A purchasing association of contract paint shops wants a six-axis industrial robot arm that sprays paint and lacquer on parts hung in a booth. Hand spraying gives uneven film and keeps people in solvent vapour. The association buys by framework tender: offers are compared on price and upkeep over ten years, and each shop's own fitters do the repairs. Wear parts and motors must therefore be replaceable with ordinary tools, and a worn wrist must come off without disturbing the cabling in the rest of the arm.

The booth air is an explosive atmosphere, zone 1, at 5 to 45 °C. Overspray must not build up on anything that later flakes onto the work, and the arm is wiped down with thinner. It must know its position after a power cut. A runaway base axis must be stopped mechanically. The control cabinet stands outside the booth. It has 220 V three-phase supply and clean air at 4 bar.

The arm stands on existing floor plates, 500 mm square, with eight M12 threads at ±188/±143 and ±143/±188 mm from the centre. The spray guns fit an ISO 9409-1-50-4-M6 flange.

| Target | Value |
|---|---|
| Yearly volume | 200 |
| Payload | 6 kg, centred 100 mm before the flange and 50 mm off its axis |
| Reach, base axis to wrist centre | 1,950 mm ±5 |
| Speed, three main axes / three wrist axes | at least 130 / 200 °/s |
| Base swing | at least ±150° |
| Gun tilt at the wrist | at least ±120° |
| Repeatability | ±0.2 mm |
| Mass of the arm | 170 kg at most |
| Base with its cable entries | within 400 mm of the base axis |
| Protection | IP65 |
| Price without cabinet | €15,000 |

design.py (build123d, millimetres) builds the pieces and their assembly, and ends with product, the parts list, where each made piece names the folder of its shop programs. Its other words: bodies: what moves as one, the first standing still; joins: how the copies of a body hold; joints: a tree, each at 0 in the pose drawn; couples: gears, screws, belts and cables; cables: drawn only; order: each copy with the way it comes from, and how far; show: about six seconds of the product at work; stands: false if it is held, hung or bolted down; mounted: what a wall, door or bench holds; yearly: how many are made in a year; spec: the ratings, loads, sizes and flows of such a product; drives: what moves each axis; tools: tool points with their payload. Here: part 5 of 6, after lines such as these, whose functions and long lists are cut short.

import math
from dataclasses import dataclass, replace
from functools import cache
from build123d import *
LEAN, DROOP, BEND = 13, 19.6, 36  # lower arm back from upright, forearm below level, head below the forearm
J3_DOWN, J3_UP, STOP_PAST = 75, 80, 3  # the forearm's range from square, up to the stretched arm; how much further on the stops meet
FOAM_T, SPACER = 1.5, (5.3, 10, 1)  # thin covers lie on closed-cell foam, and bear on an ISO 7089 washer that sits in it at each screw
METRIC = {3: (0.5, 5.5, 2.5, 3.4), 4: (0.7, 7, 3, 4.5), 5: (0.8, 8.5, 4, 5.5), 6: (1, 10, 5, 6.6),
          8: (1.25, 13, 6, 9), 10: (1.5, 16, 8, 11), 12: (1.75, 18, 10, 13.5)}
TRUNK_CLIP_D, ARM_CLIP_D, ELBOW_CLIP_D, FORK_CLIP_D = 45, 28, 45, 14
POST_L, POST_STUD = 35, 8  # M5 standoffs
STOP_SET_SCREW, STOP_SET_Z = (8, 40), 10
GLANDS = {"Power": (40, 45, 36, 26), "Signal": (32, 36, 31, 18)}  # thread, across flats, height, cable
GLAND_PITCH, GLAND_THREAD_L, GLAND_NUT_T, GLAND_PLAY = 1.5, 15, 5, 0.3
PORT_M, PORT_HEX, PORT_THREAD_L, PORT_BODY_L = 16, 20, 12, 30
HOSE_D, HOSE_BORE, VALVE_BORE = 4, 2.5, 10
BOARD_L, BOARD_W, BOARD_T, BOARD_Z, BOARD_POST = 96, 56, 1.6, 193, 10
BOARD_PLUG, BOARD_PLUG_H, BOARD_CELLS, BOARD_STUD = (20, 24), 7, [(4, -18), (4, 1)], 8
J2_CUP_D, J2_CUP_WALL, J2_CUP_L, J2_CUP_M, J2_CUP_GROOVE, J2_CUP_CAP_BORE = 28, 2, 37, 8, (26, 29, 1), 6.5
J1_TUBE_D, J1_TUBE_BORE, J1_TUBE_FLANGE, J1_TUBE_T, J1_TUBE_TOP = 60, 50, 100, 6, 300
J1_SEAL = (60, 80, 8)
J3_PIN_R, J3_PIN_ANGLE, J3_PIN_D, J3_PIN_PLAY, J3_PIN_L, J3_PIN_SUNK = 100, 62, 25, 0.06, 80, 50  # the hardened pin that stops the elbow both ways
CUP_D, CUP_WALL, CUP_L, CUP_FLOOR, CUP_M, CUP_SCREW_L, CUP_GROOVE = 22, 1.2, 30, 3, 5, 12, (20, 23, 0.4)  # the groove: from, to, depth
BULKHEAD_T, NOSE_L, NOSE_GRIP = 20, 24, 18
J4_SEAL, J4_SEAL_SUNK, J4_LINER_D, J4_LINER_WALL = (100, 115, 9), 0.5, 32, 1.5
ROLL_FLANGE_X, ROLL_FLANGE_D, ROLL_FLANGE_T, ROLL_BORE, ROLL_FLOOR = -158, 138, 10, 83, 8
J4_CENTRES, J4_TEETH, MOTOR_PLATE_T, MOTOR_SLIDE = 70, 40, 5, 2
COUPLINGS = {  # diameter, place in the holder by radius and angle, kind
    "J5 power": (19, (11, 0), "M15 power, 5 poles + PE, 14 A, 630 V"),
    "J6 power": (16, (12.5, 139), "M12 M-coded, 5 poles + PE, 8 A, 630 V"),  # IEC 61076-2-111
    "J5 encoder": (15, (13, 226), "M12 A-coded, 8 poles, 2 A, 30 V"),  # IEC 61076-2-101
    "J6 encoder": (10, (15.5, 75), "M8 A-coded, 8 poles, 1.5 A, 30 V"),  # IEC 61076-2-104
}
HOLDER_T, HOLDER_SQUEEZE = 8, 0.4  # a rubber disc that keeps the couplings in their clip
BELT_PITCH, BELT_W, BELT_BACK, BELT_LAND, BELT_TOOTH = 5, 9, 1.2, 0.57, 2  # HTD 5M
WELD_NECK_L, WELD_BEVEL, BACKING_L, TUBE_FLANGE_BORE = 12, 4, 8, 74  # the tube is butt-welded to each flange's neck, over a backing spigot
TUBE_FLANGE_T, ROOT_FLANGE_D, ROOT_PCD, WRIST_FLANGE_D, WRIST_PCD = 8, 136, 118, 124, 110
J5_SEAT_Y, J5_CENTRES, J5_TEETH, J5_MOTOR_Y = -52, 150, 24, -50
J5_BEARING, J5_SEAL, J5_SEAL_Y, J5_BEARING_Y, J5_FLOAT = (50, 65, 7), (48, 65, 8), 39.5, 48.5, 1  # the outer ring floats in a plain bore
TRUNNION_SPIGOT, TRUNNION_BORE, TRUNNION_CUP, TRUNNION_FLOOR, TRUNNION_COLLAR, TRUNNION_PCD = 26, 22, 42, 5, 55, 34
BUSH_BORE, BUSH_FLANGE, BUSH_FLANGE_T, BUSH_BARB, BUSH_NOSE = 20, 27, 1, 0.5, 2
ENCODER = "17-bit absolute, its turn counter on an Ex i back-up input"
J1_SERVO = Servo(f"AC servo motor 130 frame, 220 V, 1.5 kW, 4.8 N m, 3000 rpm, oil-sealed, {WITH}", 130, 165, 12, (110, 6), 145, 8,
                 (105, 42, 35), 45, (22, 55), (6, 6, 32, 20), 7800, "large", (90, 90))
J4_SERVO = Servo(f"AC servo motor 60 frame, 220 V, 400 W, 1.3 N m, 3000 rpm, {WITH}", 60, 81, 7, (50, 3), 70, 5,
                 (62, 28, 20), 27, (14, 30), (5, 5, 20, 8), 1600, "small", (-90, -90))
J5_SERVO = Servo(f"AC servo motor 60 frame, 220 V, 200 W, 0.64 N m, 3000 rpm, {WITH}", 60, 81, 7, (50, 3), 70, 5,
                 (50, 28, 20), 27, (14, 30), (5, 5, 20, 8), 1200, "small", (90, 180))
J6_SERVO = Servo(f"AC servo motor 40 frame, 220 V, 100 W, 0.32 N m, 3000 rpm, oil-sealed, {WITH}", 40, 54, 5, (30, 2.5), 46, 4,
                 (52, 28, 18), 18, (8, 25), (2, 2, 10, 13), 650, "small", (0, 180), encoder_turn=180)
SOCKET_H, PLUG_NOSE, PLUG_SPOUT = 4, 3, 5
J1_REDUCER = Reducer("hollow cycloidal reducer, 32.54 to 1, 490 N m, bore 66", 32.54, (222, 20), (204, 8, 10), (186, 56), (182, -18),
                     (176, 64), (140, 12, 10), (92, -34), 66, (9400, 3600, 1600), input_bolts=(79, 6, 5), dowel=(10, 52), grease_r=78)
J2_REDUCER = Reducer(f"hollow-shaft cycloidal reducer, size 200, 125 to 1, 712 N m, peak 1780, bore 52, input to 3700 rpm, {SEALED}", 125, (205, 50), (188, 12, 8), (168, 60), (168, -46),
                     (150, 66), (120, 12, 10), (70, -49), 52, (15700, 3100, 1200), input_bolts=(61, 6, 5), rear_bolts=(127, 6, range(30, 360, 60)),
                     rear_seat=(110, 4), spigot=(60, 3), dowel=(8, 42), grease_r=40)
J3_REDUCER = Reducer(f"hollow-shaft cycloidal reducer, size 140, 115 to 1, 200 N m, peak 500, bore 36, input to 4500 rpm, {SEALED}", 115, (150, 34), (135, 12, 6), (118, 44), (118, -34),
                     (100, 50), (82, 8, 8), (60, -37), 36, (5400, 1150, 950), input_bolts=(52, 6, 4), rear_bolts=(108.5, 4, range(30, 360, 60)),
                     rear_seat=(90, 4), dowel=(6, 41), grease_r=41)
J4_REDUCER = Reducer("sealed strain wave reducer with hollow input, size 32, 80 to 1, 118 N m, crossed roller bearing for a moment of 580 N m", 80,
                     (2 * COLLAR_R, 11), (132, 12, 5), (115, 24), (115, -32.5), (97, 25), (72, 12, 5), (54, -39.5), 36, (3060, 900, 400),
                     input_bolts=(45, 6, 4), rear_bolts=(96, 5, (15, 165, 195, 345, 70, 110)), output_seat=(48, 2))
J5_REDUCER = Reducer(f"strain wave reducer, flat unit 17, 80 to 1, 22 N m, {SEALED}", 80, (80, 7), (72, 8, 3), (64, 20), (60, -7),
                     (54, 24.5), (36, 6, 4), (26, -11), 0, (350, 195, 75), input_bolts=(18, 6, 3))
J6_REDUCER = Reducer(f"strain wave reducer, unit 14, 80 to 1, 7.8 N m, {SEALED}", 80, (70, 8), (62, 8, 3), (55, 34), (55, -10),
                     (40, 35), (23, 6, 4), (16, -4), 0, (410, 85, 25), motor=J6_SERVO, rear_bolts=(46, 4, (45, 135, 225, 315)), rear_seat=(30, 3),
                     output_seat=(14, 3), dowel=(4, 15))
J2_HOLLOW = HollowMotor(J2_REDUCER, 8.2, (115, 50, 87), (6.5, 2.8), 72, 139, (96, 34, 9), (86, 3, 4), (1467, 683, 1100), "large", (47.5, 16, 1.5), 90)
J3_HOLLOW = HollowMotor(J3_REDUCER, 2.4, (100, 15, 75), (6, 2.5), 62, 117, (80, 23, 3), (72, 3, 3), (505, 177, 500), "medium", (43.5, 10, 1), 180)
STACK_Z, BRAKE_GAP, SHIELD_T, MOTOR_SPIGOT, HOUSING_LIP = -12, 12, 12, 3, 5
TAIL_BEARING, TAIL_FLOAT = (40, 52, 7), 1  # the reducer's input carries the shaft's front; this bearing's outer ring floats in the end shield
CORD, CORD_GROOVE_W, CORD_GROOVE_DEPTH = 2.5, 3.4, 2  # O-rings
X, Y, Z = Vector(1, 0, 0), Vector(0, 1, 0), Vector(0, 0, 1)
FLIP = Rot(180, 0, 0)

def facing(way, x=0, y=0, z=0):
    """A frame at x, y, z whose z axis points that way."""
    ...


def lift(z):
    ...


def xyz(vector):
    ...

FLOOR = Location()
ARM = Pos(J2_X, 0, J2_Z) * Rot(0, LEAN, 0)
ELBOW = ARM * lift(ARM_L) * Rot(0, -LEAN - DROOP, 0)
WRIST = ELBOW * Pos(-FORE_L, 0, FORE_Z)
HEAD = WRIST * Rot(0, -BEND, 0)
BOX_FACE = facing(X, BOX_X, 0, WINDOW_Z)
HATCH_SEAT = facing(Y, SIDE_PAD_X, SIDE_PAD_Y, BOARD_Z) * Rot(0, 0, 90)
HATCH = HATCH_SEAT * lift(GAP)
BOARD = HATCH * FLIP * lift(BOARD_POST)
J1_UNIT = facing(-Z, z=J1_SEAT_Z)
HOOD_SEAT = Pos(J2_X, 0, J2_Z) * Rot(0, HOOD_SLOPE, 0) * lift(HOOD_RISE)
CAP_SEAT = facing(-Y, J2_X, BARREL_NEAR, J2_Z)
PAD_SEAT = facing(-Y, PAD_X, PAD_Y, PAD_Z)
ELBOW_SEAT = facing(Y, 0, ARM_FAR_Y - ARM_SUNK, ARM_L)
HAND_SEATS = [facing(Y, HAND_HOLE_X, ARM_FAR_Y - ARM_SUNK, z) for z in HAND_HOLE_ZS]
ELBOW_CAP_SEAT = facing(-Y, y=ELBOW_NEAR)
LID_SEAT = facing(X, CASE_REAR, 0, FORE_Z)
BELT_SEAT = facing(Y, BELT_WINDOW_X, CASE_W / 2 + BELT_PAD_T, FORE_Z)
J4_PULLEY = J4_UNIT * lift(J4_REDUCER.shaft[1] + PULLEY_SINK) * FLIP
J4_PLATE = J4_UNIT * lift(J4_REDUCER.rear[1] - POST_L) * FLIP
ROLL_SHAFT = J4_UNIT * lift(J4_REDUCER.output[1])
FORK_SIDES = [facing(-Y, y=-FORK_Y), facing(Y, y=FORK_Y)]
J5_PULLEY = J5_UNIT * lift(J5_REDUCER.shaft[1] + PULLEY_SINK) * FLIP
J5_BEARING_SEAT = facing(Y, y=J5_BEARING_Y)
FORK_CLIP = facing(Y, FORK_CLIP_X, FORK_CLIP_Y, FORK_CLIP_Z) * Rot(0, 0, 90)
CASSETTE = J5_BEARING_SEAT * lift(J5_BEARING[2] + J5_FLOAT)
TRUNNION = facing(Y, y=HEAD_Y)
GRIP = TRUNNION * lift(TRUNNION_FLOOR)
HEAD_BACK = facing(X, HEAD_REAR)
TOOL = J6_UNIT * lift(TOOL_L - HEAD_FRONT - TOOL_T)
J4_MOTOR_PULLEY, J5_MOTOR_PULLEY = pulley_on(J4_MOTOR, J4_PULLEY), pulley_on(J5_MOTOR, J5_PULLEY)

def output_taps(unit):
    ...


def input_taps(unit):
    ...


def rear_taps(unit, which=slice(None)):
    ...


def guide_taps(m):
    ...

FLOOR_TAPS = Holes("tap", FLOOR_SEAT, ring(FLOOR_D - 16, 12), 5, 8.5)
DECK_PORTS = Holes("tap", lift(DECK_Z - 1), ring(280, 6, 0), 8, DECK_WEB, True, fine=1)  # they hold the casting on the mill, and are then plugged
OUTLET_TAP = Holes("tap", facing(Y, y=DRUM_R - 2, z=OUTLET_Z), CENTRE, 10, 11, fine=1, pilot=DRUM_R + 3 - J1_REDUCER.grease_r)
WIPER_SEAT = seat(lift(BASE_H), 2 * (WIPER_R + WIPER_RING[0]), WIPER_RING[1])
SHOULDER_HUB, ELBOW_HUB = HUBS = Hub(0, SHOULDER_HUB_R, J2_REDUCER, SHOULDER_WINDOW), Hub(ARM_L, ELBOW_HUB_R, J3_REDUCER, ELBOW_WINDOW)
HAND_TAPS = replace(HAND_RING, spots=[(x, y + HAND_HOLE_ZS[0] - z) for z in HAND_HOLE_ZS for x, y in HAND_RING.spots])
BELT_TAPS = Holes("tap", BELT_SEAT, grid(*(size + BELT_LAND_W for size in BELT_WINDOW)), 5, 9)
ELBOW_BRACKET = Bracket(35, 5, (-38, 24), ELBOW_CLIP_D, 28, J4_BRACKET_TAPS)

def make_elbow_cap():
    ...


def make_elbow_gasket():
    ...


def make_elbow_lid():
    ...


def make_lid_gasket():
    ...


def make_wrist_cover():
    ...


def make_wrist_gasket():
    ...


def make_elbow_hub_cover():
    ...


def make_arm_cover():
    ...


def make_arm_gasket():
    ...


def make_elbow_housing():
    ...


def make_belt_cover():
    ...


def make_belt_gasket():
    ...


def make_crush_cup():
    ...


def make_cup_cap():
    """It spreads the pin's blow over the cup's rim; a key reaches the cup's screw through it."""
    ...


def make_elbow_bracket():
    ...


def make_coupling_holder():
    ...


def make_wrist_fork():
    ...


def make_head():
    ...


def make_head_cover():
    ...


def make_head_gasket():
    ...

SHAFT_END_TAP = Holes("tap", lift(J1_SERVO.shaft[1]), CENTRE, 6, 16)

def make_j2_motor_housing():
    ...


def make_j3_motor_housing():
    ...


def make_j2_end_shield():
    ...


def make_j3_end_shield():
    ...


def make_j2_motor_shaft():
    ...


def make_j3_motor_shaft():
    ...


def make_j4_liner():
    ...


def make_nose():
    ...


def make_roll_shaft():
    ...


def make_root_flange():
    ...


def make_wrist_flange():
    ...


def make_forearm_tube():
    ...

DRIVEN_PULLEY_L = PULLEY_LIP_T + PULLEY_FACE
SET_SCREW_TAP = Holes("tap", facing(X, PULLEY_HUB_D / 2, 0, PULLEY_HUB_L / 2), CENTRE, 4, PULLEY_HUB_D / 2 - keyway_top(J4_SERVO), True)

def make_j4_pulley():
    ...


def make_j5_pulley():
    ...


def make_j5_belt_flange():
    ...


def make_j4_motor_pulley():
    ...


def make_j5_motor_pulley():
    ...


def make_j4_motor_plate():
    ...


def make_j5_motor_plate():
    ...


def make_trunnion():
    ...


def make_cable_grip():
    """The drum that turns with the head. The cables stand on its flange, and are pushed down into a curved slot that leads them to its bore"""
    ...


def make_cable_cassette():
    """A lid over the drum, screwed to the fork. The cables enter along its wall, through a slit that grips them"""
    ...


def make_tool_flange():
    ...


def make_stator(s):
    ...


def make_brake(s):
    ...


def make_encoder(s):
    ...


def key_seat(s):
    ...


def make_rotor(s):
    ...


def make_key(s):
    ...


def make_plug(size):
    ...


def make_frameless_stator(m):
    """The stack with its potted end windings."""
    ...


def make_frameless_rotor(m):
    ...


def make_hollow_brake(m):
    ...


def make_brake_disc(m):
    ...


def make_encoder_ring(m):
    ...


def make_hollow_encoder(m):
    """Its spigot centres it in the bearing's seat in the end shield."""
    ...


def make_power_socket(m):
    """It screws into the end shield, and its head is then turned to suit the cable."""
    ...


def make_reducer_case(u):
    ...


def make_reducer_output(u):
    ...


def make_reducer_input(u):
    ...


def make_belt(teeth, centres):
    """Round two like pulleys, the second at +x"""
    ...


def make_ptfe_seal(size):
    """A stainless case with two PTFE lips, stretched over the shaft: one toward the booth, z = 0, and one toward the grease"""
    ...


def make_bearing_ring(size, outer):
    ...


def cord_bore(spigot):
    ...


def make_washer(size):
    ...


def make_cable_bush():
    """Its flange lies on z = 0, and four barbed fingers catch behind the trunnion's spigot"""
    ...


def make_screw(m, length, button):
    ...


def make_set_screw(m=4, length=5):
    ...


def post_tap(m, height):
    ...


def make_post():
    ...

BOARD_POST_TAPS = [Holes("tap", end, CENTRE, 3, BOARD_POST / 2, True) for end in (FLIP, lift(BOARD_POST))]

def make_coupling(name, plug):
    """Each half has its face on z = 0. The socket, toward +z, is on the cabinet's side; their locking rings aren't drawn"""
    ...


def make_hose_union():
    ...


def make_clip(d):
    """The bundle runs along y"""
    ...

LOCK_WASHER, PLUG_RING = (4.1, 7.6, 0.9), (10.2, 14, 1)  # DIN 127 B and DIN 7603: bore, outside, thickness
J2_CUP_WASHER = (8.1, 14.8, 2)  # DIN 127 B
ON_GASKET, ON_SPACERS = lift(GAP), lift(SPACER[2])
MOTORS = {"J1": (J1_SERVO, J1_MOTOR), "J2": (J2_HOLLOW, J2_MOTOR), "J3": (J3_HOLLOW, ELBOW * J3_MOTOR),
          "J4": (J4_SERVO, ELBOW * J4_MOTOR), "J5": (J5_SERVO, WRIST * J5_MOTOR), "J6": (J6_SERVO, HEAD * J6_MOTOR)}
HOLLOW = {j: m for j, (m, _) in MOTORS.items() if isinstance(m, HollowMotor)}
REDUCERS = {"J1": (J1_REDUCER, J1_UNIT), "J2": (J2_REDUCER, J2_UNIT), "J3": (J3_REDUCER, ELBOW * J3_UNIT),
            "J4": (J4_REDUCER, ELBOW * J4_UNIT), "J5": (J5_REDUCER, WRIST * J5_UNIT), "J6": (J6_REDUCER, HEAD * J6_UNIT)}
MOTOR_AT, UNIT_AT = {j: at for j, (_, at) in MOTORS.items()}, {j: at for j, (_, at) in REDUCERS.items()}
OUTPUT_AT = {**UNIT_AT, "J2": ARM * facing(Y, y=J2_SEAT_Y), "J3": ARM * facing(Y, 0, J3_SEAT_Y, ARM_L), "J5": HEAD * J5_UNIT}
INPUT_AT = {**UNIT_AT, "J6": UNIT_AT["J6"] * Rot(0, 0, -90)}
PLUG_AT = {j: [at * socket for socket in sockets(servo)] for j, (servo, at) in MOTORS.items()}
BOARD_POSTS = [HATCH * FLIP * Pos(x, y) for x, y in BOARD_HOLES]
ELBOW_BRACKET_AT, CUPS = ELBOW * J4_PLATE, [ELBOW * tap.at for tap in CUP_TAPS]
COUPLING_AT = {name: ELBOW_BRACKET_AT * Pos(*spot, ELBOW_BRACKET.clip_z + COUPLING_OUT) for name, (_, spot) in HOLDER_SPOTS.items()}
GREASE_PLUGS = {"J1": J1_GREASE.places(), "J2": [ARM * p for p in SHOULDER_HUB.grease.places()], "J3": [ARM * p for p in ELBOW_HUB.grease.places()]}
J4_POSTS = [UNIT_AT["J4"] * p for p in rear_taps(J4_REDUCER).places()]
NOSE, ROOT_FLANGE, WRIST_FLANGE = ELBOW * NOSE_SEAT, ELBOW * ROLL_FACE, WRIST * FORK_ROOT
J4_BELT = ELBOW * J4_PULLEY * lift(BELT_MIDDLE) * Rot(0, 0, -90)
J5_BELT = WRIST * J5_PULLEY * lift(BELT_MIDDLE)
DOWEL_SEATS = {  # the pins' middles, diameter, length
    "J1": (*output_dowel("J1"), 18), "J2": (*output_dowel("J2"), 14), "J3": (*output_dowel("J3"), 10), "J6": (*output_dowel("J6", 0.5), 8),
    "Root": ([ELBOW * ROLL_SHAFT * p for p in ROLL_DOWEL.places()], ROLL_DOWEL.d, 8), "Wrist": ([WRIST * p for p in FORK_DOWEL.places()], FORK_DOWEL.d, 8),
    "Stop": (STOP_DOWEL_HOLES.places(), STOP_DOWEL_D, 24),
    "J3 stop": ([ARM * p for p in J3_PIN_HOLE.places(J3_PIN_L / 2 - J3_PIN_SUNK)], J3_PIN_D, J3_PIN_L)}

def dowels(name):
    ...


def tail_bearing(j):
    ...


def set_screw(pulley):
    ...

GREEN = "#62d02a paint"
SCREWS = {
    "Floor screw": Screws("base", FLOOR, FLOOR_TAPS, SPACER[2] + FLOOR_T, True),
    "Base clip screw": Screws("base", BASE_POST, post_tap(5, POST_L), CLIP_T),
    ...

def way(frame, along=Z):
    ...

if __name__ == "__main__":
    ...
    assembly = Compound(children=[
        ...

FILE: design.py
        ARM * ELBOW_SEAT * ON_SPACERS * make_elbow_hub_cover(),  # Elbow hub cover-1
        *[ARM * at * make_arm_gasket() for at in HAND_SEATS],  # Arm gasket
        *[ARM * place * make_washer(SPACER) for place in HAND_TAPS.places()],  # Arm spacer
        *[ARM * at * ON_SPACERS * make_arm_cover() for at in HAND_SEATS],  # Arm cover

        ELBOW * make_elbow_housing(),  # Elbow housing-1
        ELBOW * ELBOW_CAP_SEAT * make_elbow_gasket(),  # Elbow gasket-1
        ELBOW * ELBOW_CAP_SEAT * ON_GASKET * make_elbow_cap(),  # Elbow cap-1
        ELBOW * LID_SEAT * make_lid_gasket(),  # Lid gasket-1
        ELBOW * LID_SEAT * ON_GASKET * make_elbow_lid(),  # Elbow lid-1
        ELBOW * BELT_SEAT * make_belt_gasket(),  # Belt gasket-1
        *[ELBOW * place * make_washer(SPACER) for place in BELT_TAPS.places()],  # Belt spacer
        ELBOW * BELT_SEAT * ON_SPACERS * make_belt_cover(),  # Belt cover-1
        *[place * make_crush_cup() for place in CUPS],  # Crush cup
        *[place * lift(CUP_FLOOR) * make_screw(CUP_M, CUP_SCREW_L, True) for place in CUPS],  # Cup screw
        *[place * lift(CUP_L) * make_cup_cap() for place in CUPS],  # Cup cap
        *[place * make_post() for place in J4_POSTS],  # J4 post
        ELBOW * J4_PLATE * make_j4_motor_plate(),  # J4 motor plate-1
        ELBOW_BRACKET_AT * make_elbow_bracket(),  # Elbow bracket-1
        ELBOW_BRACKET_AT * ELBOW_BRACKET.clip * make_clip(ELBOW_CLIP_D),  # Elbow clip-1
        ELBOW_BRACKET_AT * lift(ELBOW_BRACKET.clip_z - HOLDER_T / 2) * make_coupling_holder(),  # Coupling holder-1
        COUPLING_AT["J5 power"] * make_coupling("J5 power", True),  # J5 power coupling plug-1
        COUPLING_AT["J5 power"] * make_coupling("J5 power", False),  # J5 power coupling socket-1
        COUPLING_AT["J6 power"] * make_coupling("J6 power", True),  # J6 power coupling plug-1
        COUPLING_AT["J6 power"] * make_coupling("J6 power", False),  # J6 power coupling socket-1
        COUPLING_AT["J5 encoder"] * make_coupling("J5 encoder", True),  # J5 encoder coupling plug-1
        COUPLING_AT["J5 encoder"] * make_coupling("J5 encoder", False),  # J5 encoder coupling socket-1
        COUPLING_AT["J6 encoder"] * make_coupling("J6 encoder", True),  # J6 encoder coupling plug-1
        COUPLING_AT["J6 encoder"] * make_coupling("J6 encoder", False),  # J6 encoder coupling socket-1
        COUPLING_AT["Hose"] * make_hose_union(),  # Hose union-1
        ELBOW * J4_PULLEY * make_j4_pulley(),  # J4 pulley-1
        ELBOW * J4_MOTOR_PULLEY * make_j4_motor_pulley(),  # J4 motor pulley-1
        set_screw(ELBOW * J4_MOTOR_PULLEY) * make_set_screw(),  # J4 set screw-1
        J4_BELT * make_belt(J4_TEETH, J4_CENTRES),  # J4 belt-1
        NOSE * make_nose(),  # Nose-1
        NOSE * lift(NOSE_L - J4_SEAL_SUNK) * FLIP * make_ptfe_seal(J4_SEAL),  # J4 seal-1

        ELBOW * ROLL_SHAFT * make_roll_shaft(),  # Roll shaft-1
        ELBOW * ROLL_SHAFT * lift(ROLL_FLOOR) * FLIP * make_j4_liner(),  # J4 liner-1
        *dowels("Root"),  # Root dowel
        ROOT_FLANGE * make_root_flange(),  # Root flange-1

        ROOT_FLANGE * lift(TUBE_FLANGE_T + WELD_NECK_L) * make_forearm_tube(),  # Forearm tube-1
        WRIST_FLANGE * make_wrist_flange(),  # Wrist flange-1
        *dowels("Wrist"),  # Wrist dowel
        WRIST * make_wrist_fork(),  # Wrist fork-1
        MOTOR_AT["J5"] * make_j5_motor_plate(),  # J5 motor plate-1
        WRIST * J5_PULLEY * make_j5_pulley(),  # J5 pulley-1
        WRIST * J5_PULLEY * lift(DRIVEN_PULLEY_L) * make_j5_belt_flange(),  # J5 belt flange-1
        WRIST * J5_MOTOR_PULLEY * make_j5_motor_pulley(),  # J5 motor pulley-1
        set_screw(WRIST * J5_MOTOR_PULLEY) * make_set_screw(),  # J5 set screw-1
        J5_BELT * make_belt(J5_TEETH, J5_CENTRES),  # J5 belt-1
        WRIST * J5_BEARING_SEAT * make_bearing_ring(J5_BEARING, True),  # J5 bearing outer ring-1
        WRIST * J5_BEARING_SEAT * make_bearing_ring(J5_BEARING, False),  # J5 bearing inner ring-1
        WRIST * facing(Y, y=J5_SEAL_Y) * make_ptfe_seal(J5_SEAL),  # J5 seal-1
        WRIST * CASSETTE * make_cable_cassette(),  # Cable cassette-1
        WRIST * FORK_CLIP * make_clip(FORK_CLIP_D),  # Fork clip-1
        *[WRIST * side * make_wrist_gasket() for side in FORK_SIDES],  # Wrist gasket
        *[WRIST * side * ON_GASKET * make_wrist_cover() for side in FORK_SIDES],  # Wrist cover

        HEAD * make_head(),  # Head-1
        HEAD * TRUNNION * make_trunnion(),  # Trunnion-1
        HEAD * GRIP * make_cable_bush(),  # Cable bush-1
        HEAD * GRIP * make_cable_grip(),  # Cable grip-1
        HEAD * HEAD_BACK * make_head_gasket(),  # Head gasket-1
        HEAD * HEAD_BACK * ON_GASKET * make_head_cover(),  # Head cover-1
        *dowels("J6"),  # J6 dowel
        HEAD * TOOL * make_tool_flange(),  # Tool flange-1

        MOTOR_AT["J1"] * make_stator(J1_SERVO),  # J1 stator-1
        MOTOR_AT["J1"] * make_brake(J1_SERVO),  # J1 brake-1
        MOTOR_AT["J1"] * make_encoder(J1_SERVO),  # J1 encoder-1
        MOTOR_AT["J1"] * make_rotor(J1_SERVO),  # J1 rotor-1
        MOTOR_AT["J1"] * key_seat(J1_SERVO) * make_key(J1_SERVO),  # J1 key-1
        PLUG_AT["J1"][0] * make_plug(J1_SERVO.plug),  # J1 power plug-1
        PLUG_AT["J1"][1] * make_plug("small"),  # J1 encoder plug-1
        UNIT_AT["J1"] * make_reducer_case(J1_REDUCER),  # J1 reducer case-1
        OUTPUT_AT["J1"] * make_reducer_output(J1_REDUCER),  # J1 reducer output-1
        INPUT_AT["J1"] * make_reducer_input(J1_REDUCER),  # J1 reducer input-1

        MOTOR_AT["J2"] * make_j2_motor_housing(),  # J2 motor housing-1
        MOTOR_AT["J2"] * make_j2_end_shield(),  # J2 end shield-1
        MOTOR_AT["J2"] * make_j2_motor_shaft(),  # J2 motor shaft-1
        MOTOR_AT["J2"] * make_frameless_stator(J2_HOLLOW),  # J2 stator-1
        MOTOR_AT["J2"] * make_frameless_rotor(J2_HOLLOW),  # J2 rotor-1
        MOTOR_AT["J2"] * make_hollow_brake(J2_HOLLOW),  # J2 brake-1
        MOTOR_AT["J2"] * make_brake_disc(J2_HOLLOW),  # J2 brake disc-1
        tail_bearing("J2") * make_bearing_ring(TAIL_BEARING, True),  # J2 bearing outer ring-1
        tail_bearing("J2") * make_bearing_ring(TAIL_BEARING, False),  # J2 bearing inner ring-1
        MOTOR_AT["J2"] * make_hollow_encoder(J2_HOLLOW),  # J2 encoder-1
        MOTOR_AT["J2"] * make_encoder_ring(J2_HOLLOW),  # J2 encoder ring-1
        PLUG_AT["J2"][0] * lift(-SOCKET_H) * make_power_socket(J2_HOLLOW),  # J2 power socket-1
        PLUG_AT["J2"][0] * make_plug(J2_HOLLOW.plug),  # J2 power plug-1
        PLUG_AT["J2"][1] * make_plug("small"),  # J2 encoder plug-1
        UNIT_AT["J2"] * make_reducer_case(J2_REDUCER),  # J2 reducer case-1
        OUTPUT_AT["J2"] * make_reducer_output(J2_REDUCER),  # J2 reducer output-1
        INPUT_AT["J2"] * make_reducer_input(J2_REDUCER),  # J2 reducer input-1

        MOTOR_AT["J3"] * make_j3_motor_housing(),  # J3 motor housing-1
        MOTOR_AT["J3"] * make_j3_end_shield(),  # J3 end shield-1
        MOTOR_AT["J3"] * make_j3_motor_shaft(),  # J3 motor shaft-1
        MOTOR_AT["J3"] * make_frameless_stator(J3_HOLLOW),  # J3 stator-1
        MOTOR_AT["J3"] * make_frameless_rotor(J3_HOLLOW),  # J3 rotor-1
        MOTOR_AT["J3"] * make_hollow_brake(J3_HOLLOW),  # J3 brake-1
        MOTOR_AT["J3"] * make_brake_disc(J3_HOLLOW),  # J3 brake disc-1
        tail_bearing("J3") * make_bearing_ring(TAIL_BEARING, True),  # J3 bearing outer ring-1
        tail_bearing("J3") * make_bearing_ring(TAIL_BEARING, False),  # J3 bearing inner ring-1
        MOTOR_AT["J3"] * make_hollow_encoder(J3_HOLLOW),  # J3 encoder-1
        MOTOR_AT["J3"] * make_encoder_ring(J3_HOLLOW),  # J3 encoder ring-1
        PLUG_AT["J3"][0] * lift(-SOCKET_H) * make_power_socket(J3_HOLLOW),  # J3 power socket-1
        PLUG_AT["J3"][0] * make_plug(J3_HOLLOW.plug),  # J3 power plug-1
        PLUG_AT["J3"][1] * make_plug("small"),  # J3 encoder plug-1
        UNIT_AT["J3"] * make_reducer_case(J3_REDUCER),  # J3 reducer case-1
        OUTPUT_AT["J3"] * make_reducer_output(J3_REDUCER),  # J3 reducer output-1
        INPUT_AT["J3"] * make_reducer_input(J3_REDUCER),  # J3 reducer input-1

        MOTOR_AT["J4"] * make_stator(J4_SERVO),  # J4 stator-1
        MOTOR_AT["J4"] * make_brake(J4_SERVO),  # J4 brake-1
        MOTOR_AT["J4"] * make_encoder(J4_SERVO),  # J4 encoder-1
        MOTOR_AT["J4"] * make_rotor(J4_SERVO),  # J4 rotor-1
        MOTOR_AT["J4"] * key_seat(J4_SERVO) * make_key(J4_SERVO),  # J4 key-1
        PLUG_AT["J4"][0] * make_plug(J4_SERVO.plug),  # J4 power plug-1
        PLUG_AT["J4"][1] * make_plug("small"),  # J4 encoder plug-1
        UNIT_AT["J4"] * make_reducer_case(J4_REDUCER),  # J4 reducer case-1
        OUTPUT_AT["J4"] * make_reducer_output(J4_REDUCER),  # J4 reducer output-1
        INPUT_AT["J4"] * make_reducer_input(J4_REDUCER),  # J4 reducer input-1

        MOTOR_AT["J5"] * make_stator(J5_SERVO),  # J5 stator-1
        MOTOR_AT["J5"] * make_brake(J5_SERVO),  # J5 brake-1
        MOTOR_AT["J5"] * make_encoder(J5_SERVO),  # J5 encoder-1
        MOTOR_AT["J5"] * make_rotor(J5_SERVO),  # J5 rotor-1
        MOTOR_AT["J5"] * key_seat(J5_SERVO) * make_key(J5_SERVO),  # J5 key-1
        PLUG_AT["J5"][0] * make_plug(J5_SERVO.plug),  # J5 power plug-1
        PLUG_AT["J5"][1] * make_plug("small"),  # J5 encoder plug-1
        UNIT_AT["J5"] * make_reducer_case(J5_REDUCER),  # J5 reducer case-1
        OUTPUT_AT["J5"] * make_reducer_output(J5_REDUCER),  # J5 reducer output-1
        INPUT_AT["J5"] * make_reducer_input(J5_REDUCER),  # J5 reducer input-1

        MOTOR_AT["J6"] * make_stator(J6_SERVO),  # J6 stator-1
        MOTOR_AT["J6"] * make_brake(J6_SERVO),  # J6 brake-1
        MOTOR_AT["J6"] * make_encoder(J6_SERVO),  # J6 encoder-1
        MOTOR_AT["J6"] * make_rotor(J6_SERVO),  # J6 rotor-1
        MOTOR_AT["J6"] * key_seat(J6_SERVO) * make_key(J6_SERVO),  # J6 key-1
        PLUG_AT["J6"][0] * make_plug(J6_SERVO.plug),  # J6 power plug-1
        PLUG_AT["J6"][1] * make_plug("small"),  # J6 encoder plug-1
        UNIT_AT["J6"] * make_reducer_case(J6_REDUCER),  # J6 reducer case-1
        OUTPUT_AT["J6"] * make_reducer_output(J6_REDUCER),  # J6 reducer output-1
        INPUT_AT["J6"] * make_reducer_input(J6_REDUCER),  # J6 reducer input-1

        *SCREWS["Floor screw"].copies(),  # Floor screw
        *SCREWS["Base clip screw"].copies(),  # Base clip screw
        *SCREWS["Box screw"].copies(),  # Box screw
        *SCREWS["Socket plate screw"].copies(),  # Socket plate screw
        *SCREWS["Connector screw"].copies(),  # Connector screw
        *SCREWS["Hatch screw"].copies(),  # Hatch screw
        *SCREWS["Board screw"].copies(),  # Board screw
        *SCREWS["Base earth screw"].copies(),  # Base earth screw
        *SCREWS["Stop screw"].copies(),  # Stop screw
        *SCREWS["Deck screw"].copies(),  # Deck screw
        *SCREWS["J1 tube screw"].copies(),  # J1 tube screw
        *SCREWS["Gear screw"].copies(),  # Gear screw
        *SCREWS["Pinion screw"].copies(),  # Pinion screw
        *SCREWS["J1 case screw"].copies(),  # J1 case screw
        *SCREWS["J1 motor screw"].copies(),  # J1 motor screw
        *SCREWS["Turret bracket screw"].copies(),  # Turret bracket screw
        *SCREWS["Turret clip screw"].copies(),  # Turret clip screw
        *SCREWS["J2 cup screw"].copies(),  # J2 cup screw
        *SCREWS["J2 case screw"].copies(),  # J2 case screw
        *SCREWS["J2 shaft screw"].copies(),  # J2 shaft screw
        *SCREWS["J2 motor screw"].copies(),  # J2 motor screw
        *SCREWS["J2 brake screw"].copies(),  # J2 brake screw
        *SCREWS["J2 encoder screw"].copies(),  # J2 encoder screw
        *SCREWS["J2 guide screw"].copies(),  # J2 guide screw
        *SCREWS["Shoulder cap screw"].copies(),  # Shoulder cap screw
        *SCREWS["Hood screw"].copies(),  # Hood screw
        *SCREWS["Turret plate screw"].copies(),  # Turret plate screw
        *SCREWS["Shoulder screw"].copies(),  # Shoulder screw
        *SCREWS["Elbow screw"].copies(),  # Elbow screw
        *SCREWS["Shoulder hub cover screw"].copies(),  # Shoulder hub cover screw
        *SCREWS["Elbow hub cover screw"].copies(),  # Elbow hub cover screw
        *SCREWS["Arm cover screw"].copies(),  # Arm cover screw
        *SCREWS["Arm clip screw"].copies(),  # Arm clip screw
        *SCREWS["Arm earth screw"].copies(),  # Arm earth screw
        *SCREWS["J3 case screw"].copies(),  # J3 case screw
        *SCREWS["J3 shaft screw"].copies(),  # J3 shaft screw
        *SCREWS["J3 motor screw"].copies(),  # J3 motor screw
        *SCREWS["J3 brake screw"].copies(),  # J3 brake screw
        *SCREWS["J3 encoder screw"].copies(),  # J3 encoder screw
        *SCREWS["J3 guide screw"].copies(),  # J3 guide screw
        *SCREWS["Elbow cap screw"].copies(),  # Elbow cap screw
        *SCREWS["Lid screw"].copies(),  # Lid screw
        *SCREWS["Belt cover screw"].copies(),  # Belt cover screw
        *SCREWS["J4 case screw"].copies(),  # J4 case screw
        *SCREWS["J4 plate screw"].copies(),  # J4 plate screw
        *SCREWS["J4 motor screw"].copies(),  # J4 motor screw
        *SCREWS["Elbow bracket screw"].copies(),  # Elbow bracket screw
        *SCREWS["Elbow clip screw"].copies(),  # Elbow clip screw
        *SCREWS["J4 pulley screw"].copies(),  # J4 pulley screw
        *SCREWS["Roll shaft screw"].copies(),  # Roll shaft screw
        *SCREWS["Root flange screw"].copies(),  # Root flange screw
        *SCREWS["Wrist flange screw"].copies(),  # Wrist flange screw
        *SCREWS["J5 case screw"].copies(),  # J5 case screw
        *SCREWS["J5 plate screw"].copies(),  # J5 plate screw
        *SCREWS["J5 motor screw"].copies(),  # J5 motor screw
        *SCREWS["J5 pulley screw"].copies(),  # J5 pulley screw
        *SCREWS["Cassette screw"].copies(),  # Cassette screw
        *SCREWS["Fork clip screw"].copies(),  # Fork clip screw
        *SCREWS["Near cover screw"].copies(),  # Near cover screw
        *SCREWS["Far cover screw"].copies(),  # Far cover screw
        *SCREWS["Head screw"].copies(),  # Head screw
        *SCREWS["Trunnion screw"].copies(),  # Trunnion screw
        *SCREWS["Grip screw"].copies(),  # Grip screw
        *SCREWS["J6 case screw"].copies(),  # J6 case screw
        *SCREWS["J6 motor screw"].copies(),  # J6 motor screw
        *SCREWS["Head cover screw"].copies(),  # Head cover screw
        *SCREWS["Tool screw"].copies(),  # Tool screw
    ])


# ---- The product
ALUMINIUM, CAST, STEEL, SHEET = "aluminium 6061-T6", "aluminium A356", "steel C45", "steel DC01"
MADE = [  # material, finish, pieces
    (CAST, GREEN, ["Base", "Turret", "Lower arm", "Elbow housing", "Wrist fork", "Head", "Hood", "Shoulder cap", "Elbow cap", "Elbow lid", "Wrist cover"]),
    (ALUMINIUM, GREEN, ["Nose", "Root flange", "Forearm tube", "Wrist flange"]),
    (ALUMINIUM, "aluminium", ["J2 motor housing", "J3 motor housing", "J2 end shield", "J3 end shield", "J4 pulley", "J5 pulley", "J4 motor pulley", "J5 motor pulley"]),
    ("aluminium 5052-H32", GREEN, ["Shoulder hub cover", "Elbow hub cover", "Arm cover", "Belt cover"]),
    (SHEET, GREEN, ["Floor plate", "Head cover", "Battery hatch"]),
    (SHEET, "zinc steel", ["Pinion washer", "J5 belt flange"]),
    ("mild steel S235", GREEN, ["Connector plate", "Turret plate", "Crush cup", "J2 crush cup"]),
    ("steel S355", GREEN, ["Stop pin"]),
    ("mild steel S235", "zinc steel", ["Socket plate", "J4 motor plate", "J5 motor plate", "Turret bracket", "Elbow bracket"]),
    ("stainless steel 304", "stainless steel", ["J2 liner", "J3 liner", "J4 liner"]),
    ("case-hardening steel 16MnCr5", "ground steel", ["Pinion", "Centre gear"]),
    (STEEL, GREEN, ["Roll shaft", "Stop block"]),
    (STEEL, "blackened steel", ["J1 tube", "J2 motor shaft", "J3 motor shaft", "Cup cap", "J2 cup cap", "Trunnion", "Tool flange"]),
    ("acetal (POM)", "black plastic", ["Liner guide"]),
    ("PA12", "black plastic", ["Cable grip", "Cable cassette"]),
    ("rubber NBR", "black rubber", ["Coupling holder"]),
    ("foam", "black rubber", ["Connector gasket", "Hatch gasket", "Hood gasket", "Shoulder gasket", "Elbow gasket", "Lid gasket", "Wrist gasket", "Head gasket"]),  # expanded PTFE, carbon-filled
    ("foam", "black rubber", ["Floor gasket", "Shoulder hub gasket", "Elbow hub gasket", "Arm gasket", "Belt gasket"]),  # closed-cell cross-linked polyethylene
    ("foam", "green plastic", ["Stop plug"]),  # likewise
    ("FR4", "green plastic", ["Battery board"]),
]
SPACERS = {"Floor spacer": FLOOR_TAPS, "Shoulder hub spacer": SHOULDER_HUB.taps, "Elbow hub spacer": ELBOW_HUB.taps, "Arm spacer": HAND_TAPS, "Belt spacer": BELT_TAPS}
COUNTS = {"Deck plug": len(DECK_PORTS.spots), "Board stud": len(BOARD_POSTS), "Board post": len(BOARD_POSTS), "J4 post": len(J4_POSTS),
          **dict.fromkeys(["Crush cup", "Cup screw", "Cup cap", "Liner guide", "Arm clip", "Arm gasket", "Arm cover", "Wrist gasket", "Wrist cover"], 2),
          **{f"{j} {part}": len(places) for j, places in GREASE_PLUGS.items() for part in ("grease plug", "plug ring")},
          **{f"{name} dowel": len(places) for name, (places, *_) in DOWEL_SEATS.items()},
          **{name: len(taps.spots) for name, taps in SPACERS.items()}, **{name: len(screws.taps.spots) for name, screws in SCREWS.items()}}


def each(*names):
    """All copies of these pieces; a name with a number is that copy, and one with @ a group."""
    return [copy for name in names for copy in ([name] if name[0] == "@" or name[-2] == "-" else [f"{name}-{k + 1}" for k in range(COUNTS.get(name, 1))])]


def bought(name, material, finish, grams, threads=(), **more):
    return {"bought": name, "material": material, "finish": finish, "grams": round(grams, 1), **({"threads": list(threads)} if threads else {}), **more}


def stud(m, length, pitch=0):
    return {"male": True, "d": m, "pitch": pitch or METRIC[m][0], "from": [0, 0, 0], "to": [0, 0, -length]}


def sized(size):
    return " x ".join(map(str, size))


def servo_pieces(j, s):
    return {
        f"{j} stator": bought(s.name, "aluminium, steel and copper", "black paint", 0.58 * s.grams),
        f"{j} rotor": bought(s.name, "steel and magnets", "steel", 0.2 * s.grams, SHAFT_END_TAP.threads() if j == "J1" else ()),
        f"{j} brake": bought(s.name, "steel", "dark grey paint", 0.18 * s.grams),
        f"{j} encoder": bought(s.name, "aluminium", "#b0281e plastic", 0.04 * s.grams),
        f"{j} key": bought(f"parallel key DIN6885 A {sized(s.key[:3])}", STEEL, "steel", math.prod(s.key[:3]) * 0.0075),
    }


def hollow_pieces(j, m):
    kit = f"frameless servo motor {sized(m.stack[:2])}, bore {m.rotor_bore}, {m.torque} N m, wound for 220 V and 3100 rpm, with thermal protector"
    brake = f"spring-applied hollow-shaft brake {sized(m.brake[:2])}, {m.brake[2]} N m, 24 V"
    encoder = f"hollow-shaft kit encoder, bore {TAIL_BEARING[0]}, {ENCODER}"
    return {
        f"{j} stator": bought(kit, "laminated steel and potted copper", "copper", m.grams[0]),
        f"{j} rotor": bought(kit, "steel and magnets", "nickel", m.grams[1]),
        f"{j} brake": bought(brake, "steel", "dark grey paint", 0.88 * m.grams[2]),
        f"{j} brake disc": bought(brake, "steel", "steel", 0.12 * m.grams[2]),
        f"{j} encoder": bought(encoder, "aluminium", "#b0281e plastic", 95, guide_taps(m).threads()),
        f"{j} encoder ring": bought(encoder, "steel and magnets", "steel", 50),
        f"{j} power socket": bought(f"keyed screw-in socket for motor and brake, 6 poles, thread M{m.socket[1]}x{m.socket[2]}", "brass", "nickel", m.socket[1],
                                    [stud(m.socket[1], SHIELD_T - 2, m.socket[2])]),
    }


def drive_pieces(j):
    s, u = MOTORS[j][0], REDUCERS[j][0]
    case = GREEN if j in ("J4", "J6") else "blackened steel"
    amps, plug_grams = {"large": (30, 40), "medium": (20, 18), "small": (15, 8)}[s.plug]
    return {
        **(hollow_pieces if j in HOLLOW else servo_pieces)(j, s),
        f"{j} power plug": bought(f"keyed angle plug for motor and brake, 6 poles, {amps} A, 500 V", "PA6", "black plastic", plug_grams),
        f"{j} encoder plug": bought("keyed angle plug for an encoder, 7 poles, shielded", "PA6", "black plastic", 8),
        f"{j} reducer case": bought(u.name, "steel", case, u.grams[0], rear_taps(u).threads() if u.rear_bolts else ()),
        f"{j} reducer output": bought(u.name, "steel", "ground steel", u.grams[1], output_taps(u).threads()),
        f"{j} reducer input": bought(u.name, "steel", "ground steel", u.grams[2], input_taps(u).threads() if u.input_bolts else ()),
    }


def belt_name(teeth, centres):
    return f"timing belt HTD {teeth * BELT_PITCH + 2 * centres}-5M-{BELT_W}, endless"


PIECES = {
    **{name: {"folder": name.lower().replace(" ", "_"), "material": material, "finish": finish} for material, finish, names in MADE for name in names},
    **{name: piece for j in MOTORS for name, piece in drive_pieces(j).items()},
    **{name: {"bought": screws.bought, "finish": screws.finish} for name, screws in SCREWS.items()},
    **{f"{name} dowel": {"bought": f"ISO2338 {d}x{length}"} for name, (_, d, length) in DOWEL_SEATS.items() if name != "J3 stop"},
    "J3 stop dowel": bought(f"hardened dowel pin {J3_PIN_D} m6 x {J3_PIN_L}, steel, ISO 8734", "hardened steel", GREEN, 303),
    "J1 seal": bought(f"rotary shaft seal {sized(J1_SEAL)}, FKM", "rubber FKM", "black rubber", 30),  # inside, it meets only grease
    **{f"{j} seal": bought(f"rotary shaft seal {sized(size)}, two PTFE lips in a stainless case", "PTFE and stainless steel", "black plastic", 0.8 * size[0])
       for j, size in (("J4", J4_SEAL), ("J5", J5_SEAL))},
    "J1 O-ring": {"bought": f"ORING {cord_bore(J1_TUBE_D)}x{CORD}"},
    **{f"{j} bearing {side} ring": bought(f"thin section ball bearing {number} C3, {sized(size)}", "bearing steel", "ground steel", grams)
       for j, number, size, grams in (*((j, "6808-2Z", TAIL_BEARING, 16) for j in HOLLOW), ("J5", "6810-2RS", J5_BEARING, 26)) for side in ("outer", "inner")},
    **{f"{j} grease plug": bought("screw plug DIN908 M10x1, steel, hexagon socket 5", "steel", "zinc steel", 7.3, [stud(10, 8, 1)]) for j in GREASE_PLUGS},
    **{f"{j} plug ring": bought("flat sealing ring DIN 7603 10 x 14 x 1, copper, for M10", "copper", "copper", 0.6) for j in GREASE_PLUGS},
    **{name: bought(f"taper screw plug DIN906 M{m}x1, steel, hexagon socket {m // 2}", "steel", "zinc steel", grams, [stud(m, 8, 1)])  # drawn parallel
       for name, m, grams in (("Deck plug", DECK_PORTS.d, 2.5), ("J1 drain plug", OUTLET_TAP.d, 4))},
    **{name: {"bought": "ISO7089 M5"} for name in SPACERS},
    **{f"{j} set screw": {"bought": "ISO4026 M4x5"} for j in ("J4", "J5")},
    "J4 belt": bought(belt_name(J4_TEETH, J4_CENTRES), "rubber", "black rubber", 9, flexible=True),
    "J5 belt": bought(belt_name(J5_TEETH, J5_CENTRES), "rubber", "black rubber", 13, flexible=True),
    "Cable bush": bought(f"nylon snap bush for a {TRUNNION_BORE} mm hole, bore {BUSH_BORE}", "PA6", "white plastic", 1.2, flexible=True),
    "Board stud": {"bought": f"STUD M3x{BOARD_STUD}"},
    "Board post": bought(f"hexagon standoff M3 x {BOARD_POST}, female-female, 5.5 across flats, brass", "brass", "brass", 1.8, [t for taps in BOARD_POST_TAPS for t in taps.threads()]),
    **{f"{name} post": bought(f"hexagon standoff M5 x {POST_L} + {POST_STUD}, steel", "steel", "zinc steel", 14, [stud(5, POST_STUD), *post_tap(5, POST_L).threads()])
       for name in ("Base", "J4")},
    "Cup screw": {"bought": f"ISO7380 M{CUP_M}x{CUP_SCREW_L}"},
    "Stop set screw": {"bought": "ISO4026 M{}x{}".format(*STOP_SET_SCREW)},
    "Rim wiper": bought(f"axial lip seal, PTFE on a stainless ring, for a bore of {WIPER_SEAT.d:g}", "PTFE", "black plastic", 95, flexible=True),
    **{name: bought(f"{kind}, M{PORT_M}x{GLAND_PITCH} with sealing ring", "stainless steel", finish, grams, [stud(PORT_M, PORT_THREAD_L, GLAND_PITCH)]) for name, kind, finish, grams in (
        ("Purge inlet", f"push-in bulkhead fitting, 8 mm hose outside and {HOSE_D} x {HOSE_BORE} inside", "stainless steel", 35),
        ("Purge valve", "purge outlet valve with spark arrestor and flow contact, opens at 3 mbar, Ex ia", "stainless steel", 45),
        ("Pressure switch", "differential pressure switch, opens under 0.8 mbar, Ex ia", "stainless steel", 45),
        ("Ex i socket", "panel socket for Ex ia circuits, A-coded, 4 poles, blue", "blue plastic", 20))},
    **{f"{name} gland": bought(f"cable gland M{m}x{GLAND_PITCH}, Ex eb, IP66, EPDM seal for a cable of {cable_d}", "brass", "nickel", 5 * m, [stud(m, GLAND_THREAD_L, GLAND_PITCH)])
       for name, (m, _, _, cable_d) in GLANDS.items()},
    **{f"{name} gland nut": bought(f"lock nut M{m}x{GLAND_PITCH} for a cable gland", "brass", "nickel", m / 2.5, [{**stud(m, -GLAND_NUT_T, GLAND_PITCH), "male": False}])
       for name, (m, *_) in GLANDS.items()},
    **{f"{name} cabinet plug": bought(f"heavy-duty plug 16B, top entry, on the cabinet's {name.lower()} cable", "aluminium", "dark grey paint", 330) for name in GLANDS},
    **{f"{name} coupling {half}": bought(f"shielded in-line {half}, {kind}", "PA6", "black plastic", d * d / 25) for name, (d, _, kind) in COUPLINGS.items() for half in ("plug", "socket")},
    "Hose union": bought(f"push-in straight union for {HOSE_D} mm hose", "PA6", "grey plastic", 3),
    **{f"{name} clip": bought(f"rubber-lined P-clip for {d} mm, long legs, M5", "steel", "black rubber", 0.5 * d)
       for name, d in (("Base", TRUNK_CLIP_D), ("Turret", TRUNK_CLIP_D), ("Arm", ARM_CLIP_D), ("Elbow", ELBOW_CLIP_D), ("Fork", FORK_CLIP_D))},
    "Power connector": bought("heavy-duty connector 16B, bulkhead housing, 40 poles + PE, 16 A, 500 V", "aluminium", "grey paint", 230),
    "Signal connector": bought("heavy-duty connector 16B, bulkhead housing, 72 poles + PE, 10 A, 250 V", "aluminium", "grey paint", 220),
    **{f"{name} earth terminal": bought("crimp ring terminal M4, 2.5 mm2", "copper", "tin", 0.8) for name in ("Base", "Arm")},
    **{f"{name} earth washer": bought(f"spring lock washer M4, DIN 127 B, {sized(LOCK_WASHER)}", "spring steel", "zinc steel", 0.2) for name in ("Base", "Arm")},
    "J2 cup lock washer": bought(f"spring lock washer M{J2_CUP_M}, DIN 127 B, {sized(J2_CUP_WASHER)}", "spring steel", "zinc steel", 1.6),
}


def motor(j):
    return f"{j} stator", f"{j} brake", f"{j} encoder", f"{j} rotor"


def reducer(j):
    return f"{j} reducer case", f"{j} reducer output", f"{j} reducer input"


def carried(j):
    """What of a drive is fast to the link that carries it."""
    own = ("motor housing", "end shield", "bearing outer ring", "power socket") if j in HOLLOW else ()
    return *motor(j)[:3], *(f"{j} {part}" for part in ("power plug", "encoder plug", "reducer case", *own))


def coupling_halves(half):
    return [f"{name} coupling {half}" for name in COUPLINGS]


def both_cables(part):
    return [f"{name} {part}" for name in GLANDS]


PORTS = ["Purge inlet", "Purge valve", "Pressure switch", "Ex i socket"]

BODIES = {
    "base": ["Base", "Floor gasket", "Floor spacer", "Floor plate", "Deck plug", "J1 drain plug", "Rim wiper", "Base post", "Base clip", "Connector gasket", "Connector plate",
             "Socket plate", *(name for part in ("connector", "cabinet plug", "gland", "gland nut") for name in both_cables(part)), *PORTS,
             "Hatch gasket", "Battery hatch", "Board stud", "Board post", "Battery board",
             "Base earth terminal", "Base earth washer", "Stop dowel", "Stop block", "Stop pin", "Stop set screw", "Stop plug", "J1 tube", "J1 O-ring", "J1 dowel", "J1 reducer output"],
    "turret": ["Turret", *carried("J1"), *carried("J2"), "J1 seal", "J1 plug ring", "J1 grease plug", "Turret bracket", "Turret clip",
               "Liner guide-1", "J2 crush cup", "J2 cup lock washer", "J2 cup cap", "Hood gasket", "Hood", "Shoulder gasket", "Shoulder cap", "Turret plate"],
    "arm": ["Lower arm", "J2 reducer output", "J3 reducer output", "J2 dowel", "J3 dowel", "J3 stop dowel", "J2 liner", "J3 liner",
            "J2 plug ring", "J2 grease plug", "J3 plug ring", "J3 grease plug", "Arm clip", "Arm earth terminal", "Arm earth washer",
            "Shoulder hub gasket", "Shoulder hub spacer", "Shoulder hub cover", "Elbow hub gasket", "Elbow hub spacer", "Elbow hub cover", "Arm gasket", "Arm spacer", "Arm cover"],
    "elbow": ["Elbow housing", *carried("J3"), *carried("J4"), "Liner guide-2", "Elbow gasket", "Elbow cap", "Lid gasket", "Elbow lid",
              "Belt gasket", "Belt spacer", "Belt cover", "Crush cup", "Cup screw", "Cup cap", "J4 post", "J4 motor plate", "Elbow bracket", "Elbow clip",
              *coupling_halves("plug"), *coupling_halves("socket"), "Hose union", "Coupling holder", "J4 belt", "Nose", "J4 seal"],
    "forearm": ["Roll shaft", "J4 reducer output", "J4 liner", "Root dowel", "Root flange", "Forearm tube", "Wrist flange", "Wrist dowel",
                "Wrist fork", *carried("J5"), "J5 motor plate", "J5 belt", "J5 bearing outer ring", "J5 seal", "Cable cassette", "Fork clip", "Wrist gasket", "Wrist cover"],
    "head": ["Head", "J5 reducer output", "Trunnion", "Cable bush", "Cable grip", "J5 bearing inner ring", *carried("J6"), "Head gasket", "Head cover"],
    "flange": ["Tool flange", "J6 reducer output", "J6 dowel"],
    "J1 input": ["J1 reducer input", "Centre gear"],
    "J1 rotor": ["J1 rotor", "J1 key", "Pinion", "Pinion washer"],
    **{f"{j} rotor": [f"{j} {part}" for part in ("reducer input", "motor shaft", "rotor", "brake disc", "bearing inner ring", "encoder ring")] for j in HOLLOW},
    "J6 rotor": ["J6 rotor", "J6 key", "J6 reducer input"],
    "J4 input": ["J4 reducer input", "J4 pulley"],
    "J5 input": ["J5 reducer input", "J5 pulley", "J5 belt flange"],
    **{f"{j} rotor": [f"{j} rotor", f"{j} key", f"{j} motor pulley", f"{j} set screw"] for j in ("J4", "J5")},
}


def hinge(name, on, moves, frame, axis, limits=None):
    return {"name": name, "type": "hinge", "on": on, "moves": moves, "at": xyz(frame.position), "axis": axis, **({"range": limits} if limits else {})}


# The controller keeps them by safety-rated limits. The stops meet 7 degrees beyond J1's ends, and 3 beyond J3's ends and J2's rear one
UPWARD, ACROSS, ROLL_AXIS, TOOL_AXIS = [0, 0, 1], [0, 1, 0], xyz(way(NOSE)), xyz(way(HEAD * TOOL))
SAG = LEAN + DROOP
AXES = [  # joint, carrier, link, frame, axis, range, link that holds the drive, rated and peak N m, degrees a second
    ("J1", "base", "turret", J1_UNIT, UPWARD, [-165, 165], "turret", 460, 1200, 148),
    ("J2", "turret", "arm", UNIT_AT["J2"], ACROSS, [-135 - LEAN, 70 - LEAN], "turret", 712, 1780, 148),
    ("J3", "arm", "elbow", UNIT_AT["J3"], ACROSS, [SAG - J3_DOWN, SAG + J3_UP], "elbow", 200, 500, 148),
    ("J4", "elbow", "forearm", UNIT_AT["J4"], ROLL_AXIS, [-150, 150], "elbow", 63, 137, 222),
    ("J5", "forearm", "head", UNIT_AT["J5"], ACROSS, [BEND - 135, BEND + 135], "forearm", 22, 43, 222),
    ("J6", "head", "flange", UNIT_AT["J6"], TOOL_AXIS, [-360, 360], "head", 7.8, 23, 222),
]


def unit_couple(j, follower, sign):
    return {"follows": follower, "drive": j, "ratio": sign * REDUCERS[j][0].ratio, "between": each(f"{j} reducer input", f"{j} reducer output"), "unit": True}


def put(names, frame=None, travel=0):
    """These go in against the z axis of a frame."""
    return {"put": each(*([names] if isinstance(names, str) else names)), **({"from": xyz(way(frame)), "travel": travel} if frame else {})}


def path(frame, *moves):
    return [xyz(way(frame, Vector(move))) for move in moves]


def led_in(name, frame, *moves):
    """The moves, from its place outward, are given in a frame."""
    return {"put": each(name), "path": path(frame, *moves)}


def screwed(name, travel=60):
    return put(name, SCREWS[name].frame * SCREWS[name].taps.at, travel)


def screwed_beside(name, frame):
    """The screws round the forearm tube are brought in from above and below, and then along it."""
    places = [(frame.inverse() * SCREWS[name].frame * p).position for p in SCREWS[name].taps.places()]
    return [{"put": [copy for copy, p in zip(each(name), places) if p.Y * side > 0], "path": path(frame, Z * 25, Y * 120 * side)} for side in (1, -1)]


def group(name, *steps):
    return {"group": name, "steps": list(steps)}


def closed(gasket_name, cover, screws, frame):
    return put(gasket_name, frame, 60), put(cover, frame, 100), screwed(screws)


def closed_on_foam(name, cover, screws, frame):
    return put(f"{name} gasket", frame, 60), put(f"{name} spacer", frame, 30), put(cover, frame, 100), screwed(screws)


def greased(j, frame, travel):
    return put(f"{j} plug ring", frame, travel), put(f"{j} grease plug", frame, travel)


def earthed(name, frame, travel):
    return put(f"{name} earth terminal", frame, travel), put(f"{name} earth washer", frame, travel), screwed(f"{name} earth screw", travel)


def clipped(name, frame, *held):
    return group(f"{name} grip", put(f"{name} bracket"), put(f"{name} clip", frame, 20), *held, screwed(f"{name} clip screw"))


def belted(j):
    return {"put": each(f"{j} belt"), "in_place": "wound"}


def keyed(j):
    return put(motor(j)), put(f"{j} key", MOTOR_AT[j] * key_seat(MOTORS[j][0]), 80)


def plugged(j, frame, *out):
    """Each plug comes along a way out of the housing, and is pushed onto its socket."""
    return [{"put": each(f"{j} {kind} plug"), "path": path(at, Z * (PLUG_NOSE + 1)) + path(frame, *out)} for kind, at in zip(("power", "encoder"), PLUG_AT[j])]


def coaxial_drive(j, guide):
    """The motor is built up on the reducer's back. A plastic sleeve in the air gap guides the stator over the magnets."""
    front, rear = UNIT_AT[j], UNIT_AT[j] * FLIP
    return [group(f"{j} shaft", put(f"{j} motor shaft"), put(f"{j} rotor", rear, 140)), group(f"{j} housing", put(f"{j} motor housing"), put(f"{j} stator", rear, 130)),
            group(f"{j} shield", put(f"{j} end shield"), put([f"{j} brake", f"{j} brake disc"], front, 30), screwed(f"{j} brake screw"), put(f"{j} power socket", rear, 20)),
            group(f"{j} drive", put(reducer(j)), put(f"{j} dowel", front, 30), put(f"@{j} shaft", rear, 30), screwed(f"{j} shaft screw", 150),
                  put(f"@{j} housing", rear, 150), put(f"@{j} shield", rear, 80), screwed(f"{j} motor screw", 160),
                  put([f"{j} bearing outer ring", f"{j} bearing inner ring"], rear, 40), put([f"{j} encoder", f"{j} encoder ring"], rear, 30), screwed(f"{j} encoder screw"),
                  put(guide, rear, 20), screwed(f"{j} guide screw"))]


def belt_motor(j, pulley):
    return group(f"{j} motor", *keyed(j), put(f"{j} motor plate", MOTOR_AT[j], 50), screwed(f"{j} motor screw", 130), put(f"{j} motor pulley", MOTOR_AT[j], 50),
                 put(f"{j} set screw", pulley * SET_SCREW_TAP.at, 60))


ABOVE, BELOW, FAR, NEAR = FLOOR, FLIP, facing(Y), facing(-Y)
# Every screw and plug goes in with medium threadlocker, which also seals the threads that are tapped through. The faces of reducers, motors,
# nose, tube flanges and trunnion are wetted with flange sealant, and the reducers and the J1 gear chamber are filled with grease. None of these is drawn
ORDER = [
    # Forearm tube: TIG butt welds right through the wall, dressed flush; the flanges are then finished in line, and painted with it
    group("tube", put("Forearm tube"), put("Root flange", WRIST_FLANGE, 30), put("Wrist flange", ROOT_FLANGE, 30)),
    # Turret with the J1 drive
    group("J1 gearing", put(reducer("J1")), put("J1 dowel", BELOW, 30), put("Centre gear", ABOVE, 40), screwed("Gear screw")),
    group("J1 motor", *keyed("J1"), put("Pinion", BELOW, 70), put("Pinion washer", BELOW, 20), screwed("Pinion screw")),
    group("turret", put("Turret"), put("J1 seal", BELOW, 120), put("@J1 gearing", BELOW, 120), screwed("J1 case screw", 80)),
    group("J1 tube", put("J1 tube"), put("J1 O-ring", ABOVE, 200)),
    put("Base"), put("Deck plug", ABOVE, 150), put("J1 drain plug", FAR, 30), put("Rim wiper", ABOVE, 30), put("Stop dowel", ABOVE, 30), put("Stop block", ABOVE, 30),
    screwed("Stop screw"), put("Stop pin", ABOVE, 150), put("Stop set screw", BOX_FACE, 120), put("Stop plug", ABOVE, 50),
    put("@turret", ABOVE, 200), screwed("Deck screw", 200), put("@J1 tube", BELOW, 340), screwed("J1 tube screw", 170),
    # While base and turret still turn over on the build stand, the bench-made harness is laid in and the floor shut. Its upper end is fed on through each joint as that is built
    group("sockets", put("Socket plate"), put(both_cables("connector"), BOX_FACE, 50), screwed("Connector screw")), put("@sockets", BOX_FACE, 150), screwed("Socket plate screw", 140),
    put(PORTS, FAR, 150), *earthed("Base", BELOW, 170), put("Base post", BELOW, 170), put("Base clip", BELOW, 130), screwed("Base clip screw", 130),
    *closed_on_foam("Floor", "Floor plate", "Floor screw", BELOW),
    # The harness stands up through the hood's opening. It is clipped there at its mark, and laid over with the bracket while the J1 motor is still out
    clipped("Turret", NEAR), led_in("@Turret grip", FLOOR, (0, 0, 5), (100, 0, 0), (0, 0, 380)), screwed("Turret bracket screw", 400),
    put("@J1 motor", ABOVE, 450), screwed("J1 motor screw", 400), *greased("J1", ABOVE, 400),
    put("J2 crush cup", ABOVE, 60), put("J2 cup lock washer", ABOVE, 60), screwed("J2 cup screw"), put("J2 cup cap", ABOVE, 60),
    # Shoulder and lower arm
    *coaxial_drive("J2", "Liner guide-1"), put("@J2 drive", FAR, 400), screwed("J2 case screw", 120),
    group("arm", put("Lower arm"), put("J3 stop dowel", NEAR, 70)), put("@arm", FAR, 120), screwed("Shoulder screw", 120), put("J2 liner", FAR, 400), *greased("J2", FAR, 100),
    # Elbow with the J3 and J4 drives
    *coaxial_drive("J3", "Liner guide-2"),
    group("J4 gearing", put(reducer("J4")), put("J4 pulley", WRIST_FLANGE, 30), screwed("J4 pulley screw"), put("J4 post", WRIST_FLANGE, 40)),
    belt_motor("J4", ELBOW * J4_MOTOR_PULLEY),
    group("nose", put("Nose"), put("J4 seal", NOSE, 30)), group("roll shaft", put("Roll shaft"), put("Root dowel", NOSE, 30)),
    group("elbow", put("Elbow housing"), put("@J3 drive", FAR, 280), screwed("J3 case screw"), put("@J4 gearing", NOSE, 110), put("@nose", NOSE, 30), screwed("J4 case screw"),
          led_in("@J4 motor", ELBOW, (17, 0, 0), (0, 0, 41), (220, 0, 0)), belted("J4"), screwed("J4 plate screw", 190),
          put("@roll shaft", NOSE, 50), screwed("Roll shaft screw"), put("J4 liner", NOSE, 130),
          *(put(f"{name}-{k + 1}", cup, 300) for k, cup in enumerate(CUPS) for name in ("Crush cup", "Cup screw", "Cup cap"))),
    put("@elbow", NEAR, 400), screwed("Elbow screw", 100), put("J3 liner", FAR, 330), *greased("J3", FAR, 100),
    # Wrist
    belt_motor("J5", WRIST * J5_MOTOR_PULLEY), group("J6 motor", *keyed("J6")),
    group("J6 drive", put(reducer("J6")), put("J6 dowel", UNIT_AT["J6"], 20), put("@J6 motor", UNIT_AT["J6"] * FLIP, 40), screwed("J6 motor screw", 110)),
    group("trunnion", put("Trunnion"), put(["J5 bearing outer ring", "J5 bearing inner ring"], NEAR, 40)),
    group("wrist", put("Wrist fork"), put("Wrist dowel", WRIST_FLANGE, 20), put("J5 seal", FAR, 50),
          put("Head", ROOT_FLANGE, 200), put(reducer("J5"), NEAR, 60), screwed("J5 case screw"), screwed("Head screw", 130), put("@trunnion", FAR, 60), screwed("Trunnion screw"),
          put("Cable bush", FAR, 60), put("J5 pulley", NEAR, 30), put("@J5 motor", NEAR, 150), belted("J5"), put("J5 belt flange", NEAR, 30), screwed("J5 pulley screw"), screwed("J5 plate screw"),
          put("@J6 drive", UNIT_AT["J6"], 150), screwed("J6 case screw"), put("Tool flange", UNIT_AT["J6"], 30), screwed("Tool screw", 30),
          put("Cable grip", FAR, 40), screwed("Grip screw"), put("Cable cassette", FAR, 40), screwed("Cassette screw"), put("Fork clip", FAR, 40), screwed("Fork clip screw")),
    put("@tube", NOSE, 40), *screwed_beside("Root flange screw", ROOT_FLANGE), put("@wrist", NOSE, 40), *screwed_beside("Wrist flange screw", WRIST_FLANGE),
    # The rest of the harness is clipped and plugged; the wrist came with leads of its own
    *earthed("Arm", FAR, 100), put("Arm clip", FAR, 80), screwed("Arm clip screw", 80),
    clipped("Elbow", ELBOW_BRACKET_AT * ELBOW_BRACKET.clip, put("Coupling holder", ELBOW_BRACKET_AT, 30), put([*coupling_halves("plug"), "Hose union"], ELBOW_BRACKET_AT, 60)),
    put("@Elbow grip", ELBOW_BRACKET_AT, 190), screwed("Elbow bracket screw", 190), put(coupling_halves("socket"), ELBOW_BRACKET_AT, 150),
    *plugged("J1", FLOOR, (0, 0, 300)), *plugged("J2", FLOOR, (0, -250, 0)), *plugged("J3", FLOOR, (0, -200, 0)), *plugged("J4", ELBOW, (160, 0, 0)),
    *plugged("J5", FLOOR, (0, 150, 0)), *plugged("J6", HEAD, (105, 0, 0))[:1], *plugged("J6", HEAD, (58, 0, 0), (0, 0, 150))[1:],
    group("connector plate", put("Connector plate"), put(both_cables("gland"), BOX_FACE, 30), put(both_cables("gland nut"), BOX_FACE * FLIP, 20)),
    group("hatch", put("Battery hatch"), put("Board stud", HATCH, 20), put("Board post", BOARD, 40), put("Battery board", BOARD, 40), screwed("Board screw", 40)),
    # Covers. The connector plate was threaded onto the cabinet's cables before their plugs were wired
    put(both_cables("cabinet plug"), BOX_FACE, 120), *closed("Connector gasket", "@connector plate", "Box screw", BOX_FACE), *closed("Hatch gasket", "@hatch", "Hatch screw", HATCH_SEAT),
    *closed("Hood gasket", "Hood", "Hood screw", HOOD_SEAT), *closed("Shoulder gasket", "Shoulder cap", "Shoulder cap screw", CAP_SEAT),
    put("Turret plate", PAD_SEAT, 130), screwed("Turret plate screw", 130),
    *closed_on_foam("Shoulder hub", "Shoulder hub cover", "Shoulder hub cover screw", FAR), *closed_on_foam("Elbow hub", "Elbow hub cover", "Elbow hub cover screw", FAR),
